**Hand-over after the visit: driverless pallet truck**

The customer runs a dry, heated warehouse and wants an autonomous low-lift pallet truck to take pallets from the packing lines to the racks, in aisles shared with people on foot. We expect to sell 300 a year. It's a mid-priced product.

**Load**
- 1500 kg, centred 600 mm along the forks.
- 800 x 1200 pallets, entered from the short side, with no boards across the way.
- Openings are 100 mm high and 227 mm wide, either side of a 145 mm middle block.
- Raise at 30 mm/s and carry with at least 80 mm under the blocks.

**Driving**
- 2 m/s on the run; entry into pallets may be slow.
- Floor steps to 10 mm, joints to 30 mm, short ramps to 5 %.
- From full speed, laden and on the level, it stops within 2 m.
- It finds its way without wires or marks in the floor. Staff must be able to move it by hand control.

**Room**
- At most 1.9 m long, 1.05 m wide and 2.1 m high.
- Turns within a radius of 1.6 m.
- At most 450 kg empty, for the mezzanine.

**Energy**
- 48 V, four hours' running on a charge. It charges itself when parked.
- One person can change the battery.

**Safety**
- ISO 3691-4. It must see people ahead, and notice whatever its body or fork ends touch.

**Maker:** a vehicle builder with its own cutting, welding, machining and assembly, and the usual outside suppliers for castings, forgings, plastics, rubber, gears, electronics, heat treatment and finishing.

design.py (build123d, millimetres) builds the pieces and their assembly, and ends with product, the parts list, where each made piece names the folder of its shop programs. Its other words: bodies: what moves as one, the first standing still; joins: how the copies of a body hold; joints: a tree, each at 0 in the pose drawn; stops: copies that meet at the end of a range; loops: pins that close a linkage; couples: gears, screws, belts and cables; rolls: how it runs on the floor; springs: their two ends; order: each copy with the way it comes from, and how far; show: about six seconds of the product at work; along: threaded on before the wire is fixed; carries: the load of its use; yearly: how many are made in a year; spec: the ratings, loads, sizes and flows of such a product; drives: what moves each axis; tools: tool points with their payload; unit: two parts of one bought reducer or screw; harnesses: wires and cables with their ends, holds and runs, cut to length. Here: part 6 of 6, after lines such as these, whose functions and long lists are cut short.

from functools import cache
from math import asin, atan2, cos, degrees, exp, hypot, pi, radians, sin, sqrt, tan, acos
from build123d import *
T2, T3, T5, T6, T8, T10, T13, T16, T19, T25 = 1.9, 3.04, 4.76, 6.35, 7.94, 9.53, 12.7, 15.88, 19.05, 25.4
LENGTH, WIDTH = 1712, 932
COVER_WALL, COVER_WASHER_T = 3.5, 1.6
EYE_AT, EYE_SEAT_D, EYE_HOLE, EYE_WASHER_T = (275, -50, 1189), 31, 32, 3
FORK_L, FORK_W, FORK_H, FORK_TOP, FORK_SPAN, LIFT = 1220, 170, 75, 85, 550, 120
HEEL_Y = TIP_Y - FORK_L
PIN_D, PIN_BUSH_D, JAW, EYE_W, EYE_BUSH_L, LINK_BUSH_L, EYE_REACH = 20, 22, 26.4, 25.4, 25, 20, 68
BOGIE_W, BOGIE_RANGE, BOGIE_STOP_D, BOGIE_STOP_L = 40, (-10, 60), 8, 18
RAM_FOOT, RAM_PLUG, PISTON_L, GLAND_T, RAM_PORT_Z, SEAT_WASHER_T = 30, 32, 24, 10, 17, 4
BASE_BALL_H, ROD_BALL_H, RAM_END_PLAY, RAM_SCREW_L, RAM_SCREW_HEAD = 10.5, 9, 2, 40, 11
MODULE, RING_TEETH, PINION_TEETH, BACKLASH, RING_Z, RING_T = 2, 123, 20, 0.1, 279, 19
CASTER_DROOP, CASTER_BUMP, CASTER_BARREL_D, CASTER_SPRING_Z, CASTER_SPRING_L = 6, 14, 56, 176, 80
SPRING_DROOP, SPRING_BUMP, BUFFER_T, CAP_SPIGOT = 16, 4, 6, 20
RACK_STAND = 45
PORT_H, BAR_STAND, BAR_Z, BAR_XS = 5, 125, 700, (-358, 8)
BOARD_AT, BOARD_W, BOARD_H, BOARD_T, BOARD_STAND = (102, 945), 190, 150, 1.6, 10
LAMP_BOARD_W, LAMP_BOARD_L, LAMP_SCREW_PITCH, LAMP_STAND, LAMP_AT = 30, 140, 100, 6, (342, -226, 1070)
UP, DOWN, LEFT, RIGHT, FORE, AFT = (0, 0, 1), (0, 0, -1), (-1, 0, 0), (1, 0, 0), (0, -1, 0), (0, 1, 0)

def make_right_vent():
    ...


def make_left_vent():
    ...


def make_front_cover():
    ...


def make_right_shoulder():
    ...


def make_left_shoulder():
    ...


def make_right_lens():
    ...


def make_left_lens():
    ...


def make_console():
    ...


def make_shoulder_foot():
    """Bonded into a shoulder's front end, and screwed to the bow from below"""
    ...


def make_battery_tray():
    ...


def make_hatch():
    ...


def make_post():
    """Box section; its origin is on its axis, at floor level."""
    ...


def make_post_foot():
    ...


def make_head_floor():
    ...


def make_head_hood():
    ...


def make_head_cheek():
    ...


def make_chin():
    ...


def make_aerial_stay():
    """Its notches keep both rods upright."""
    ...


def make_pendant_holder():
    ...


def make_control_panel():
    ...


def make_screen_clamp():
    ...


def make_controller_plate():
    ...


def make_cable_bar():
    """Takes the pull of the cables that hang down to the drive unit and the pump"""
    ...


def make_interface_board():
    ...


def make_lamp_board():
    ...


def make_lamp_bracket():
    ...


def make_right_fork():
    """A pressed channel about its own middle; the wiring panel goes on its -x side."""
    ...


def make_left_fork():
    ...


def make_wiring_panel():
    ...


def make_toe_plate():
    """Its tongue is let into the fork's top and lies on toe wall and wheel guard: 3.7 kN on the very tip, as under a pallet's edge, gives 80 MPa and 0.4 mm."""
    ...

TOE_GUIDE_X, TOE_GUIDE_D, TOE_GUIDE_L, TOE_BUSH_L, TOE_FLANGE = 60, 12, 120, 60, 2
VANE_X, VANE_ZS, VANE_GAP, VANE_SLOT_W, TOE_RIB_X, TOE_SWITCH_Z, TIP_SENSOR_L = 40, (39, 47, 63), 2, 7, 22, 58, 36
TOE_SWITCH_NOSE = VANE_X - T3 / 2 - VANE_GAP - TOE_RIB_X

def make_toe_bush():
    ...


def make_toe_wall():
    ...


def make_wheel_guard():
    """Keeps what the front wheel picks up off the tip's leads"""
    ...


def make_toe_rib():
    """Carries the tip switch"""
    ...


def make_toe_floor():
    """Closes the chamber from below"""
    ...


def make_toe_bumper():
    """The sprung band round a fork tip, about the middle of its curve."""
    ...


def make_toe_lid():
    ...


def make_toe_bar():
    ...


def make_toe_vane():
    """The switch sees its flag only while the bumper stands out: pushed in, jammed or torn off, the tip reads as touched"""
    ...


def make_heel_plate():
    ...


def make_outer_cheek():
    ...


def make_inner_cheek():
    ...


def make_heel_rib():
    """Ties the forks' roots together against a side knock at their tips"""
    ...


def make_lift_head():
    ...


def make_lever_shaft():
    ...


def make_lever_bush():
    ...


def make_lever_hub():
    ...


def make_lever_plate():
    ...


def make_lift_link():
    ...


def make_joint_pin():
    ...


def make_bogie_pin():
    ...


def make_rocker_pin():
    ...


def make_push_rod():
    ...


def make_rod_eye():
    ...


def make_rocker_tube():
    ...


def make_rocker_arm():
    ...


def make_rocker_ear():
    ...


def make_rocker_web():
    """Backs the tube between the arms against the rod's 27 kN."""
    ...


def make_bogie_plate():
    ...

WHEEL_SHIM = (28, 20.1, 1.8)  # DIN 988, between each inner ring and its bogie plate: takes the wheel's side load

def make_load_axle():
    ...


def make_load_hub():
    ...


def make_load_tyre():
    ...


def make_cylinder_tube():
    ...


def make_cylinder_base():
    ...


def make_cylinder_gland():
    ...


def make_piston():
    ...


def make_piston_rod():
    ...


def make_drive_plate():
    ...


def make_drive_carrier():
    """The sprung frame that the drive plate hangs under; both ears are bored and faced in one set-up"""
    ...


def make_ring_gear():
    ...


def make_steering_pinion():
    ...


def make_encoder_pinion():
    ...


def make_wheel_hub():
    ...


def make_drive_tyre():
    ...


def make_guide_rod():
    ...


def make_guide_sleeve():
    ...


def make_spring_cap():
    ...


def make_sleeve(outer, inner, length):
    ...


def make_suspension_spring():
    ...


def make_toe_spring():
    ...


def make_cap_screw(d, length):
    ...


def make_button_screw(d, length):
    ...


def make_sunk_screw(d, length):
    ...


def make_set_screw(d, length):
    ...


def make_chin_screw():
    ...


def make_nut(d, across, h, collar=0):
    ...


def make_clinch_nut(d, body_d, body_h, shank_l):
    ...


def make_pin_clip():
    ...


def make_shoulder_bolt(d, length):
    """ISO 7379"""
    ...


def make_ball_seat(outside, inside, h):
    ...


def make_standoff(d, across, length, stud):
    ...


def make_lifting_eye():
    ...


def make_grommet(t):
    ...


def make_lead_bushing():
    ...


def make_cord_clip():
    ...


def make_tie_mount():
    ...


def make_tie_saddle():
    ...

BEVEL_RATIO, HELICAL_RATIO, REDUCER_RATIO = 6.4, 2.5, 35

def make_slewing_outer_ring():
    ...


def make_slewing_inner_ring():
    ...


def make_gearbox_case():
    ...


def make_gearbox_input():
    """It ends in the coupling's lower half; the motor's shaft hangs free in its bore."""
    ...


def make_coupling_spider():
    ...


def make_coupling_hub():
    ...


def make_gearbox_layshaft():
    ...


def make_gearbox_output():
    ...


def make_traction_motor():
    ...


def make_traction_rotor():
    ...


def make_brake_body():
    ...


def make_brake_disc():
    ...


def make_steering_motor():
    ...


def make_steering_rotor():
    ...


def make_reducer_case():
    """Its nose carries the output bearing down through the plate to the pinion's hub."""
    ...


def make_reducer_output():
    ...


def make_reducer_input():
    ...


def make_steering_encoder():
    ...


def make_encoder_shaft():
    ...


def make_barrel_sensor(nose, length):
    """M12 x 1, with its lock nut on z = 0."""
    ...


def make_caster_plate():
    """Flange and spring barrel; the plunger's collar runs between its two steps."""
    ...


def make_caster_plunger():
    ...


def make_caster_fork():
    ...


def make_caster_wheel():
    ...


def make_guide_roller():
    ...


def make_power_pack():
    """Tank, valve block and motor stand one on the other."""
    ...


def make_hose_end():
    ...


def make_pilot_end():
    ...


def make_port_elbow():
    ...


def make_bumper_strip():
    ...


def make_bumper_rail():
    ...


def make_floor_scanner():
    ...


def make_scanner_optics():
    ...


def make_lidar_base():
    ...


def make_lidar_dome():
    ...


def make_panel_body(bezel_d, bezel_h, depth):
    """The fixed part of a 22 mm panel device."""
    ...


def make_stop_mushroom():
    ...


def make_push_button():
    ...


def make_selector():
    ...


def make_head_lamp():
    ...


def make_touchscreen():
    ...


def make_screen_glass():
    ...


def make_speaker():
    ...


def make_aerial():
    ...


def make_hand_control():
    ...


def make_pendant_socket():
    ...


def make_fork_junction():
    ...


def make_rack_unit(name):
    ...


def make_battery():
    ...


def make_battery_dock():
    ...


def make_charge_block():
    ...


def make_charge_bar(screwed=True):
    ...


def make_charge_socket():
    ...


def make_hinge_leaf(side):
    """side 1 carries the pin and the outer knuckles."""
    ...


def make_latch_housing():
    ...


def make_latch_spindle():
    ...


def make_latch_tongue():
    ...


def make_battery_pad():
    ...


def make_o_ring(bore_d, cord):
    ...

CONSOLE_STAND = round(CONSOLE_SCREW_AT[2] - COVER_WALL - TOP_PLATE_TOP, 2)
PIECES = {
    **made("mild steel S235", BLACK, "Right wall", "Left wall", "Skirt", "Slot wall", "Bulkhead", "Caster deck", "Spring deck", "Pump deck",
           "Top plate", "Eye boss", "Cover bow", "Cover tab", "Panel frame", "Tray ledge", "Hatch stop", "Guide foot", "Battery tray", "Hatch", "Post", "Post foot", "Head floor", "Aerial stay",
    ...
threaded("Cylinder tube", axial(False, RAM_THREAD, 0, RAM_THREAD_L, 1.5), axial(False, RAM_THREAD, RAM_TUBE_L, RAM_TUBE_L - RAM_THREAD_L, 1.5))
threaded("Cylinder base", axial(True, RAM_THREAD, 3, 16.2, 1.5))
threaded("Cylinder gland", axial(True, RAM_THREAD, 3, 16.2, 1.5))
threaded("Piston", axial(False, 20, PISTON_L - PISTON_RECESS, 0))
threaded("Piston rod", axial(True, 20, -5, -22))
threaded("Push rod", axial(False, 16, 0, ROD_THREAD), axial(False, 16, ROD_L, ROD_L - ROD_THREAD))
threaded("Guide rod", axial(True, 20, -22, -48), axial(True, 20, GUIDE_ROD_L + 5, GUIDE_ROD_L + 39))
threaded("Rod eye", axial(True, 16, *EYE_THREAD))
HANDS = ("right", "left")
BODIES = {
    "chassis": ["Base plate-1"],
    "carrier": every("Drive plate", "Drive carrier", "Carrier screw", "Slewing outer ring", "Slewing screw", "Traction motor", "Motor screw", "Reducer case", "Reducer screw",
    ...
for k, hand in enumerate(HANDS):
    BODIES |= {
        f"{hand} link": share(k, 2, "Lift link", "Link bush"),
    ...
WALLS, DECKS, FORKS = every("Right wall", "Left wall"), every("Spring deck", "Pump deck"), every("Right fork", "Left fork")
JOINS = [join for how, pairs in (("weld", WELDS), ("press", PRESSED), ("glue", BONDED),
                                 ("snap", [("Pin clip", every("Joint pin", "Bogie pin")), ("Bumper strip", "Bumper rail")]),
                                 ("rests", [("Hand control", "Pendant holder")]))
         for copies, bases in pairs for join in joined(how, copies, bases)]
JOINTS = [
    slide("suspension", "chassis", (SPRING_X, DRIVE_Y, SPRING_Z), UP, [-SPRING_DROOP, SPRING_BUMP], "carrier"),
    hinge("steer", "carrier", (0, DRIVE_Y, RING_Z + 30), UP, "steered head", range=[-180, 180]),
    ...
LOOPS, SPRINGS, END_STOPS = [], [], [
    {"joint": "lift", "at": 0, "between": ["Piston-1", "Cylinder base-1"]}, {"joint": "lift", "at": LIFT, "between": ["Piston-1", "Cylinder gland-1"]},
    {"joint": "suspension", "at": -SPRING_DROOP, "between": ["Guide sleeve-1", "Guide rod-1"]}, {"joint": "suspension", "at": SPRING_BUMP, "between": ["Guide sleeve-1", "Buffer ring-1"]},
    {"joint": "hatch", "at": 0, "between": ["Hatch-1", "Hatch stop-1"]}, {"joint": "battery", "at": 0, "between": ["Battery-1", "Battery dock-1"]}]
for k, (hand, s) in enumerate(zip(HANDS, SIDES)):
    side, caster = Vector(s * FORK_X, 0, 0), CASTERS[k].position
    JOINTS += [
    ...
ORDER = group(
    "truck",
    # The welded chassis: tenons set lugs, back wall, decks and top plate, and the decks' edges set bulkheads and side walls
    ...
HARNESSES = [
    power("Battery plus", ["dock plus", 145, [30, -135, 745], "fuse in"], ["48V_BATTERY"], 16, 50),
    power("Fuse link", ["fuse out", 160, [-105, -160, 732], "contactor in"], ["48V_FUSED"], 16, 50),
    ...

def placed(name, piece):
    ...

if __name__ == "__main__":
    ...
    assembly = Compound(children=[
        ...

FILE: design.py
        *placed("Bumper rail", make_bumper_rail()),  # Bumper rail
        *placed("Rail screw", make_sunk_screw(4, 12)),  # Rail screw
        *placed("Bumper strip", make_bumper_strip()),  # Bumper strip
        *placed("Caster plate", make_caster_plate()),  # Caster plate
        *placed("Caster spring", make_sleeve(40, 28, CASTER_SPRING_L)),  # Caster spring
        *placed("Caster plunger", make_caster_plunger()),  # Caster plunger
        *placed("Caster fork", make_caster_fork()),  # Caster fork
        *placed("Caster wheel", make_caster_wheel()),  # Caster wheel
        *placed("Caster screw", make_cap_screw(8, 16)),  # Caster screw
        *placed("Front cover", make_front_cover()),  # Front cover
        *placed("Right vent", make_right_vent()),  # Right vent
        *placed("Left vent", make_left_vent()),  # Left vent
        *placed("Cover washer", make_sleeve(12, 6.4, COVER_WASHER_T)),  # Cover washer
        *placed("Cover screw", make_button_screw(6, 12)),  # Cover screw
        *placed("Right shoulder", make_right_shoulder()),  # Right shoulder
        *placed("Left shoulder", make_left_shoulder()),  # Left shoulder
        *placed("Shoulder foot", make_shoulder_foot()),  # Shoulder foot
        *placed("Shoulder screw", make_cap_screw(5, 20)),  # Shoulder screw
        *placed("Right lens", make_right_lens()),  # Right lens
        *placed("Left lens", make_left_lens()),  # Left lens
        *placed("Eye washer", make_sleeve(37, 13, EYE_WASHER_T)),  # Eye washer
        *placed("Lifting eye", make_lifting_eye()),  # Lifting eye
        *placed("Console", make_console()),  # Console
        *placed("Console standoff", make_standoff(6, 10, CONSOLE_STAND, 9)),  # Console standoff
        *placed("Console screw", make_button_screw(6, 12)),  # Console screw
        *placed("Control panel", make_control_panel()),  # Control panel
        *placed("Panel screw", make_button_screw(5, 12)),  # Panel screw
        *placed("Touchscreen", make_touchscreen()),  # Touchscreen
        *placed("Screen glass", make_screen_glass()),  # Screen glass
        *placed("Screen clamp", make_screen_clamp()),  # Screen clamp
        *placed("Screen screw", make_button_screw(4, 8)),  # Screen screw
        *placed("Push button", make_push_button()),  # Push button
        *placed("Start button", make_push_button()),  # Start button
        *placed("Selector", make_selector()),  # Selector
        *placed("Stop switch", make_panel_body(52, 4, 42)),  # Stop switch
        *placed("Stop mushroom", make_stop_mushroom()),  # Stop mushroom
        *placed("Panel nut", make_sleeve(29, 22, 5)),  # Panel nut
        *placed("Stop nut", make_sleeve(29, 22, 5)),  # Stop nut
        *placed("Lamp bracket", make_lamp_bracket()),  # Lamp bracket
        *placed("Bracket screw", make_cap_screw(4, 10)),  # Bracket screw
        *placed("Lamp standoff", make_standoff(3, 5.5, LAMP_STAND, 4.5)),  # Lamp standoff
        *placed("Lamp board", make_lamp_board()),  # Lamp board
        *placed("Lamp screw", make_button_screw(3, 6)),  # Lamp screw
        *placed("Post", make_post()),  # Post
        *placed("Post foot", make_post_foot()),  # Post foot
        *placed("Post screw", make_cap_screw(8, 25)),  # Post screw
        *placed("Head floor", make_head_floor()),  # Head floor
        *placed("Head hood", make_head_hood()),  # Head hood
        *placed("Head cheek", make_head_cheek()),  # Head cheek
        *placed("Head screw", make_button_screw(5, 8)),  # Head screw
        *placed("Clinch nut", make_clinch_nut(5, 8.7, 2, 0.9)),  # Clinch nut
        *placed("Chin", make_chin()),  # Chin
        *placed("Chin screw", make_chin_screw()),  # Chin screw
        *placed("Lidar base", make_lidar_base()),  # Lidar base
        *placed("Lidar dome", make_lidar_dome()),  # Lidar dome
        *placed("Lidar screw", make_button_screw(3, 8)),  # Lidar screw
        *placed("Head lamp", make_head_lamp()),  # Head lamp
        *placed("Lamp nut", make_sleeve(29, 22, 5)),  # Lamp nut
        *placed("Buzzer", make_panel_body(26, 3, 22)),  # Buzzer
        *placed("Speaker", make_speaker()),  # Speaker
        *placed("Speaker screw", make_button_screw(4, 12)),  # Speaker screw
        *placed("Aerial", make_aerial()),  # Aerial
        *placed("Aerial stay", make_aerial_stay()),  # Aerial stay
        *placed("Stay screw", make_button_screw(4, 8)),  # Stay screw
        *placed("Pendant holder", make_pendant_holder()),  # Pendant holder
        *placed("Holder screw", make_button_screw(4, 8)),  # Holder screw
        *placed("Hand control", make_hand_control()),  # Hand control
        *placed("Pendant socket", make_pendant_socket()),  # Pendant socket
        *placed("Cord clip", make_cord_clip()),  # Cord clip
        *placed("Drive plate", make_drive_plate()),  # Drive plate
        *placed("Drive carrier", make_drive_carrier()),  # Drive carrier
        *placed("Carrier screw", make_cap_screw(12, 30)),  # Carrier screw
        *placed("Slewing outer ring", make_slewing_outer_ring()),  # Slewing outer ring
        *placed("Slewing inner ring", make_slewing_inner_ring()),  # Slewing inner ring
        *placed("Slewing screw", make_cap_screw(10, 30)),  # Slewing screw
        *placed("Ring gear", make_ring_gear()),  # Ring gear
        *placed("Ring screw", make_cap_screw(8, 25)),  # Ring screw
        *placed("Gearbox case", make_gearbox_case()),  # Gearbox case
        *placed("Gearbox input", make_gearbox_input()),  # Gearbox input
        *placed("Gearbox layshaft", make_gearbox_layshaft()),  # Gearbox layshaft
        *placed("Gearbox output", make_gearbox_output()),  # Gearbox output
        *placed("Gearbox screw", make_cap_screw(8, 35)),  # Gearbox screw
        *placed("Wheel hub", make_wheel_hub()),  # Wheel hub
        *placed("Drive tyre", make_drive_tyre()),  # Drive tyre
        *placed("Hub screw", make_cap_screw(10, 25)),  # Hub screw
        *placed("Traction motor", make_traction_motor()),  # Traction motor
        *placed("Traction rotor", make_traction_rotor()),  # Traction rotor
        *placed("Motor screw", make_cap_screw(8, 25)),  # Motor screw
        *placed("Coupling hub", make_coupling_hub()),  # Coupling hub
        *placed("Coupling spider", make_coupling_spider()),  # Coupling spider
        *placed("Coupling screw", make_set_screw(5, 10)),  # Coupling screw
        *placed("Brake body", make_brake_body()),  # Brake body
        *placed("Brake disc", make_brake_disc()),  # Brake disc
        *placed("Brake screw", make_cap_screw(6, 40)),  # Brake screw
        *placed("Reducer case", make_reducer_case()),  # Reducer case
        *placed("Reducer output", make_reducer_output()),  # Reducer output
        *placed("Reducer input", make_reducer_input()),  # Reducer input
        *placed("Reducer screw", make_cap_screw(5, 16)),  # Reducer screw
        *placed("Steering motor", make_steering_motor()),  # Steering motor
        *placed("Steering rotor", make_steering_rotor()),  # Steering rotor
        *placed("Servo screw", make_cap_screw(5, 16)),  # Servo screw
        *placed("Steering pinion", make_steering_pinion()),  # Steering pinion
        *placed("Steering encoder", make_steering_encoder()),  # Steering encoder
        *placed("Encoder shaft", make_encoder_shaft()),  # Encoder shaft
        *placed("Encoder screw", make_cap_screw(4, 12)),  # Encoder screw
        *placed("Encoder pinion", make_encoder_pinion()),  # Encoder pinion
        *placed("Pinion screw", make_set_screw(5, 6)),  # Pinion screw
        *placed("Encoder set screw", make_set_screw(5, 10)),  # Encoder set screw
        *placed("Zero switch", make_barrel_sensor(16, 36)),  # Zero switch
        *placed("Guide rod", make_guide_rod()),  # Guide rod
        *placed("Guide sleeve", make_guide_sleeve()),  # Guide sleeve
        *placed("Sleeve screw", make_cap_screw(8, 25)),  # Sleeve screw
        *placed("Guide bush", make_sleeve(34.04, 30, 30)),  # Guide bush
        *placed("Suspension spring", make_suspension_spring()),  # Suspension spring
        *placed("Spring cap", make_spring_cap()),  # Spring cap
        *placed("Buffer ring", make_sleeve(48, 31, BUFFER_T)),  # Buffer ring
        *placed("Guide nut", make_nut(20, 30, 18, 6)),  # Guide nut
        *placed("Right fork", make_right_fork()),  # Right fork
        *placed("Left fork", make_left_fork()),  # Left fork
        *placed("Heel plate", make_heel_plate()),  # Heel plate
        *placed("Outer cheek", make_outer_cheek()),  # Outer cheek
        *placed("Inner cheek", make_inner_cheek()),  # Inner cheek
        *placed("Lift head", make_lift_head()),  # Lift head
        *placed("Heel rib", make_heel_rib()),  # Heel rib
        *placed("Guide roller", make_guide_roller()),  # Guide roller
        *placed("Roller nut", make_nut(16, 24, 14.8, 4.8)),  # Roller nut
        *placed("Wiring panel", make_wiring_panel()),  # Wiring panel
        *placed("Wiring screw", make_sunk_screw(4, 12)),  # Wiring screw
        *placed("Toe plate", make_toe_plate()),  # Toe plate
        *placed("Toe wall", make_toe_wall()),  # Toe wall
        *placed("Wheel guard", make_wheel_guard()),  # Wheel guard
        *placed("Toe rib", make_toe_rib()),  # Toe rib
        *placed("Toe floor", make_toe_floor()),  # Toe floor
        *placed("Toe screw", make_button_screw(5, 12)),  # Toe screw
        *placed("Lead bushing", make_lead_bushing()),  # Lead bushing
        *placed("Toe bumper", make_toe_bumper()),  # Toe bumper
        *placed("Toe bar", make_toe_bar()),  # Toe bar
        *placed("Toe lid", make_toe_lid()),  # Toe lid
        *placed("Toe vane", make_toe_vane()),  # Toe vane
        *placed("Toe bush", make_toe_bush()),  # Toe bush
        *placed("Toe guide", make_shoulder_bolt(TOE_GUIDE_D, TOE_GUIDE_L)),  # Toe guide
        *placed("Toe spring", make_toe_spring()),  # Toe spring
        *placed("Tip laser", make_barrel_sensor(T10, TIP_SENSOR_L)),  # Tip laser
        *placed("Tip switch", make_barrel_sensor(TOE_SWITCH_NOSE, TIP_SENSOR_L)),  # Tip switch
        *placed("Pallet sensor", make_barrel_sensor(7.5, 28)),  # Pallet sensor
        *placed("Fork junction", make_fork_junction()),  # Fork junction
        *placed("Junction screw", make_cap_screw(4, 10)),  # Junction screw
        *placed("Lever shaft", make_lever_shaft()),  # Lever shaft
        *placed("Lever bush", make_lever_bush()),  # Lever bush
        *placed("Lever hub", make_lever_hub()),  # Lever hub
        *placed("Lever plate", make_lever_plate()),  # Lever plate
        *placed("Lever pin", make_sleeve(8.04, 5, 40)),  # Lever pin
        *placed("Lift link", make_lift_link()),  # Lift link
        *placed("Link bush", make_sleeve(PIN_BUSH_D + 0.04, PIN_D + 0.02, LINK_BUSH_L)),  # Link bush
        *placed("Push rod", make_push_rod()),  # Push rod
        *placed("Rod eye", make_rod_eye()),  # Rod eye
        *placed("Eye bush", make_sleeve(PIN_BUSH_D + 0.04, PIN_D + 0.02, EYE_BUSH_L)),  # Eye bush
        *placed("Rod nut", make_nut(16, 24, 8)),  # Rod nut
        *placed("Joint pin", make_joint_pin()),  # Joint pin
        *placed("Pin clip", make_pin_clip()),  # Pin clip
        *placed("Rocker tube", make_rocker_tube()),  # Rocker tube
        *placed("Rocker arm", make_rocker_arm()),  # Rocker arm
        *placed("Rocker ear", make_rocker_ear()),  # Rocker ear
        *placed("Rocker web", make_rocker_web()),  # Rocker web
        *placed("Rocker bush", make_sleeve(23.04, 20.02, 25)),  # Rocker bush
        *placed("Rocker pin", make_rocker_pin()),  # Rocker pin
        *placed("Bogie plate", make_bogie_plate()),  # Bogie plate
        *placed("Bogie bush", make_sleeve(18.04, 16.02, 8)),  # Bogie bush
        *placed("Bogie pin", make_bogie_pin()),  # Bogie pin
        *placed("Bogie stop", make_sleeve(BOGIE_STOP_D + 0.04, 5, BOGIE_STOP_L)),  # Bogie stop
        *placed("Load axle", make_load_axle()),  # Load axle
        *placed("Axle screw", make_sunk_screw(10, 25)),  # Axle screw
        *placed("Load hub", make_load_hub()),  # Load hub
        *placed("Load tyre", make_load_tyre()),  # Load tyre
        *placed("Bearing inner ring", make_sleeve(28.6, 20, 14)),  # Bearing inner ring
        *placed("Bearing outer ring", make_sleeve(47, 29.2, 14)),  # Bearing outer ring
        *placed("Wheel shim", make_sleeve(*WHEEL_SHIM)),  # Wheel shim
        *placed("Cylinder base", make_cylinder_base()),  # Cylinder base
        *placed("Cylinder tube", make_cylinder_tube()),  # Cylinder tube
        *placed("Cylinder gland", make_cylinder_gland()),  # Cylinder gland
        *placed("Cylinder O-ring", make_o_ring(41.5, 2)),  # Cylinder O-ring
        *placed("Piston", make_piston()),  # Piston
        *placed("Piston seal", make_sleeve(45.6, 36.6, 5.4)),  # Piston seal
        *placed("Piston O-ring", make_o_ring(21, 2)),  # Piston O-ring
        *placed("Piston rod", make_piston_rod()),  # Piston rod
        *placed("Rod wiper", make_sleeve(38.2, 31.6, 4)),  # Rod wiper
        *placed("Base ball seat", make_ball_seat(36, 21, BASE_BALL_H)),  # Base ball seat
        *placed("Seat washer", make_sleeve(28, 10.5, SEAT_WASHER_T)),  # Seat washer
        *placed("Seat screw", make_cap_screw(10, 20)),  # Seat screw
        *placed("Rod ball seat", make_ball_seat(30, 17, ROD_BALL_H)),  # Rod ball seat
        *placed("Ram screw", make_shoulder_bolt(16, RAM_SCREW_L)),  # Ram screw
        *placed("Port elbow", make_port_elbow()),  # Port elbow
        *placed("Hose end", make_hose_end()),  # Hose end
        *placed("Pilot end", make_pilot_end()),  # Pilot end
        *placed("Power pack", make_power_pack()),  # Power pack
        *placed("Pack screw", make_cap_screw(8, 25)),  # Pack screw
        *placed("Controller plate", make_controller_plate()),  # Controller plate
        *placed("Plate standoff", make_standoff(6, 10, RACK_STAND, 6)),  # Plate standoff
        *placed("Plate screw", make_cap_screw(6, 12)),  # Plate screw
        *placed("Controller", make_rack_unit("Controller")),  # Controller
        *placed("Safety controller", make_rack_unit("Safety controller")),  # Safety controller
        *placed("Traction drive", make_rack_unit("Traction drive")),  # Traction drive
        *placed("Steering drive", make_rack_unit("Steering drive")),  # Steering drive
        *placed("Converter", make_rack_unit("Converter")),  # Converter
        *placed("Fuse holder", make_rack_unit("Fuse holder")),  # Fuse holder
        *placed("Contactor", make_rack_unit("Contactor")),  # Contactor
        *placed("Distribution block", make_rack_unit("Distribution block")),  # Distribution block
        *placed("Charge relay", make_rack_unit("Charge relay")),  # Charge relay
        *placed("Unit screw", make_cap_screw(4, 10)),  # Unit screw
        *placed("Relay screw", make_cap_screw(4, 10)),  # Relay screw
        *placed("Bar standoff", make_standoff(6, 10, BAR_STAND, 9)),  # Bar standoff
        *placed("Bar nut", make_clinch_nut(6, 11, 4, 0.9)),  # Bar nut
        *placed("Cable bar", make_cable_bar()),  # Cable bar
        *placed("Bar screw", make_cap_screw(6, 12)),  # Bar screw
        *placed("Interface board", make_interface_board()),  # Interface board
        *placed("Board standoff", make_standoff(3, 5.5, BOARD_STAND, 4.5)),  # Board standoff
        *placed("Board screw", make_button_screw(3, 6)),  # Board screw
        *placed("Floor scanner", make_floor_scanner()),  # Floor scanner
        *placed("Scanner optics", make_scanner_optics()),  # Scanner optics
        *placed("Scanner screw", make_cap_screw(5, 25)),  # Scanner screw
        *placed("Deck grommet", make_grommet(T13)),  # Deck grommet
        *placed("Base grommet", make_grommet(T16)),  # Base grommet
        *placed("Lift switch", make_barrel_sensor(7.5, 36)),  # Lift switch
        *placed("Wall grommet", make_grommet(T6)),  # Wall grommet
        *placed("Tie mount", make_tie_mount()),  # Tie mount
        *placed("Tie saddle", make_tie_saddle()),  # Tie saddle
        *placed("Saddle screw", make_button_screw(4, 8)),  # Saddle screw
        *placed("Battery tray", make_battery_tray()),  # Battery tray
        *placed("Tray back screw", make_button_screw(6, 10)),  # Tray back screw
        *placed("Tray floor screw", make_sunk_screw(4, 8)),  # Tray floor screw
        *placed("Battery dock", make_battery_dock()),  # Battery dock
        *placed("Dock screw", make_cap_screw(6, 12)),  # Dock screw
        *placed("Battery", make_battery()),  # Battery
        *placed("Hatch", make_hatch()),  # Hatch
        *placed("Battery pad", make_battery_pad()),  # Battery pad
        *placed("Wall leaf", make_hinge_leaf(1)),  # Wall leaf
        *placed("Hatch leaf", make_hinge_leaf(-1)),  # Hatch leaf
        *placed("Hinge screw", make_button_screw(4, 8)),  # Hinge screw
        *placed("Latch housing", make_latch_housing()),  # Latch housing
        *placed("Latch spindle", make_latch_spindle()),  # Latch spindle
        *placed("Latch tongue", make_latch_tongue()),  # Latch tongue
        *placed("Tongue screw", make_button_screw(5, 8)),  # Tongue screw
        *placed("Latch nut", make_sleeve(29, 22, 5)),  # Latch nut
        *placed("Charge block", make_charge_block()),  # Charge block
        *placed("Charge bar", make_charge_bar()),  # Charge bar
        *placed("Charge screw", make_cap_screw(6, 16)),  # Charge screw
        *placed("Charge socket", make_charge_socket()),  # Charge socket
        *placed("Socket screw", make_cap_screw(4, 10)),  # Socket screw
    ])


def raised(lift, swing):
    return {"move": {"lift": lift, "right bogie": swing, "left bogie": swing}, "seconds": 0.25, "steady": True}


LIFTING = [raised(*step) for step in ((0, 0), (20, 7.07), (40, 14.34), (60, 21.78), (80, 29.47), (100, 37.61), (LIFT, 46.63))]

product = {
    "name": "Autonomous low-lift pallet truck",
    "yearly": 300,
    "pieces": PIECES,
    "bodies": BODIES,
    "joins": JOINS,
    "joints": JOINTS,
    "loops": LOOPS,
    "stops": END_STOPS,
    "springs": SPRINGS,
    "couples": [
        {"follows": "layshaft", "drive": "drive", "ratio": BEVEL_RATIO, "between": ["Gearbox layshaft-1", "Gearbox output-1"], "unit": True},
        {"follows": "traction rotor", "drive": "layshaft", "ratio": -HELICAL_RATIO, "between": ["Gearbox input-1", "Gearbox layshaft-1"], "unit": True},
        {"follows": "steering pinion", "drive": "steer", "ratio": -RING_TEETH / PINION_TEETH, "between": ["Steering pinion-1", "Ring gear-1"]},
        {"follows": "encoder pinion", "drive": "steer", "ratio": -RING_TEETH / PINION_TEETH, "between": ["Encoder pinion-1", "Ring gear-1"]},
        {"follows": "steering rotor", "drive": "steering pinion", "ratio": REDUCER_RATIO, "between": ["Reducer input-1", "Reducer output-1"], "unit": True}],
    "drives": [
        {"joint": "drive", "by": ["Traction motor-1", "Traction rotor-1"], "rated": 70, "peak": 200, "speed": 1000, "brake": True, "with": "steer"},  # 2 m/s; torques after losses
        {"joint": "steer", "by": ["Steering motor-1", "Steering rotor-1"], "rated": 245, "peak": 550, "speed": 84},
        {"joint": "lift", "by": ["Cylinder base-1", "Piston-1"], "rated": 18000, "peak": 20600, "speed": 30, "brake": True}],  # relief valve at 130 bar; the check valve holds
    "tools": [{"on": "Right fork-1", "at": [0, HEEL_Y + 600, FORK_TOP], "payload_kg": 1500}],
    "carries": [{"on": FORKS, "newtons": 14700}],
    "rolls": {"along": FORE, "driven_by": "drive",
              "wheels": [["drive", "Drive tyre-1"], *[[f"load wheel {k}", f"Load tyre-{k}"] for k in (1, 2, 3, 4)], *[[f"{hand} caster wheel", f"Caster wheel-{k + 1}"] for k, hand in enumerate(HANDS)]]},
    "order": ORDER,
    "harnesses": HARNESSES,
    "show": [{"light": True, "seconds": 0.3}, {"move": {"drive": -450}, "seconds": 1.4}, *LIFTING[1:], {"move": {"steer": 180}, "seconds": 0.7}, {"move": {"steer": 0}, "seconds": 0.7},
             {"move": {"drive": 0}, "seconds": 1.4}, *LIFTING[-2::-1]],
    "spec": {"size": [WIDTH, LENGTH, 1902], "grams": 388000, "volts": 48, "run_hours": 4, "loads": [{"in": "Cylinder tube-1", "bar": 130}],
             "work": [{"drive": "lift", "by": "fluid", "out": "lift", "travel": LIFT, "newtons": 14700, "rated": 18000}]},
}
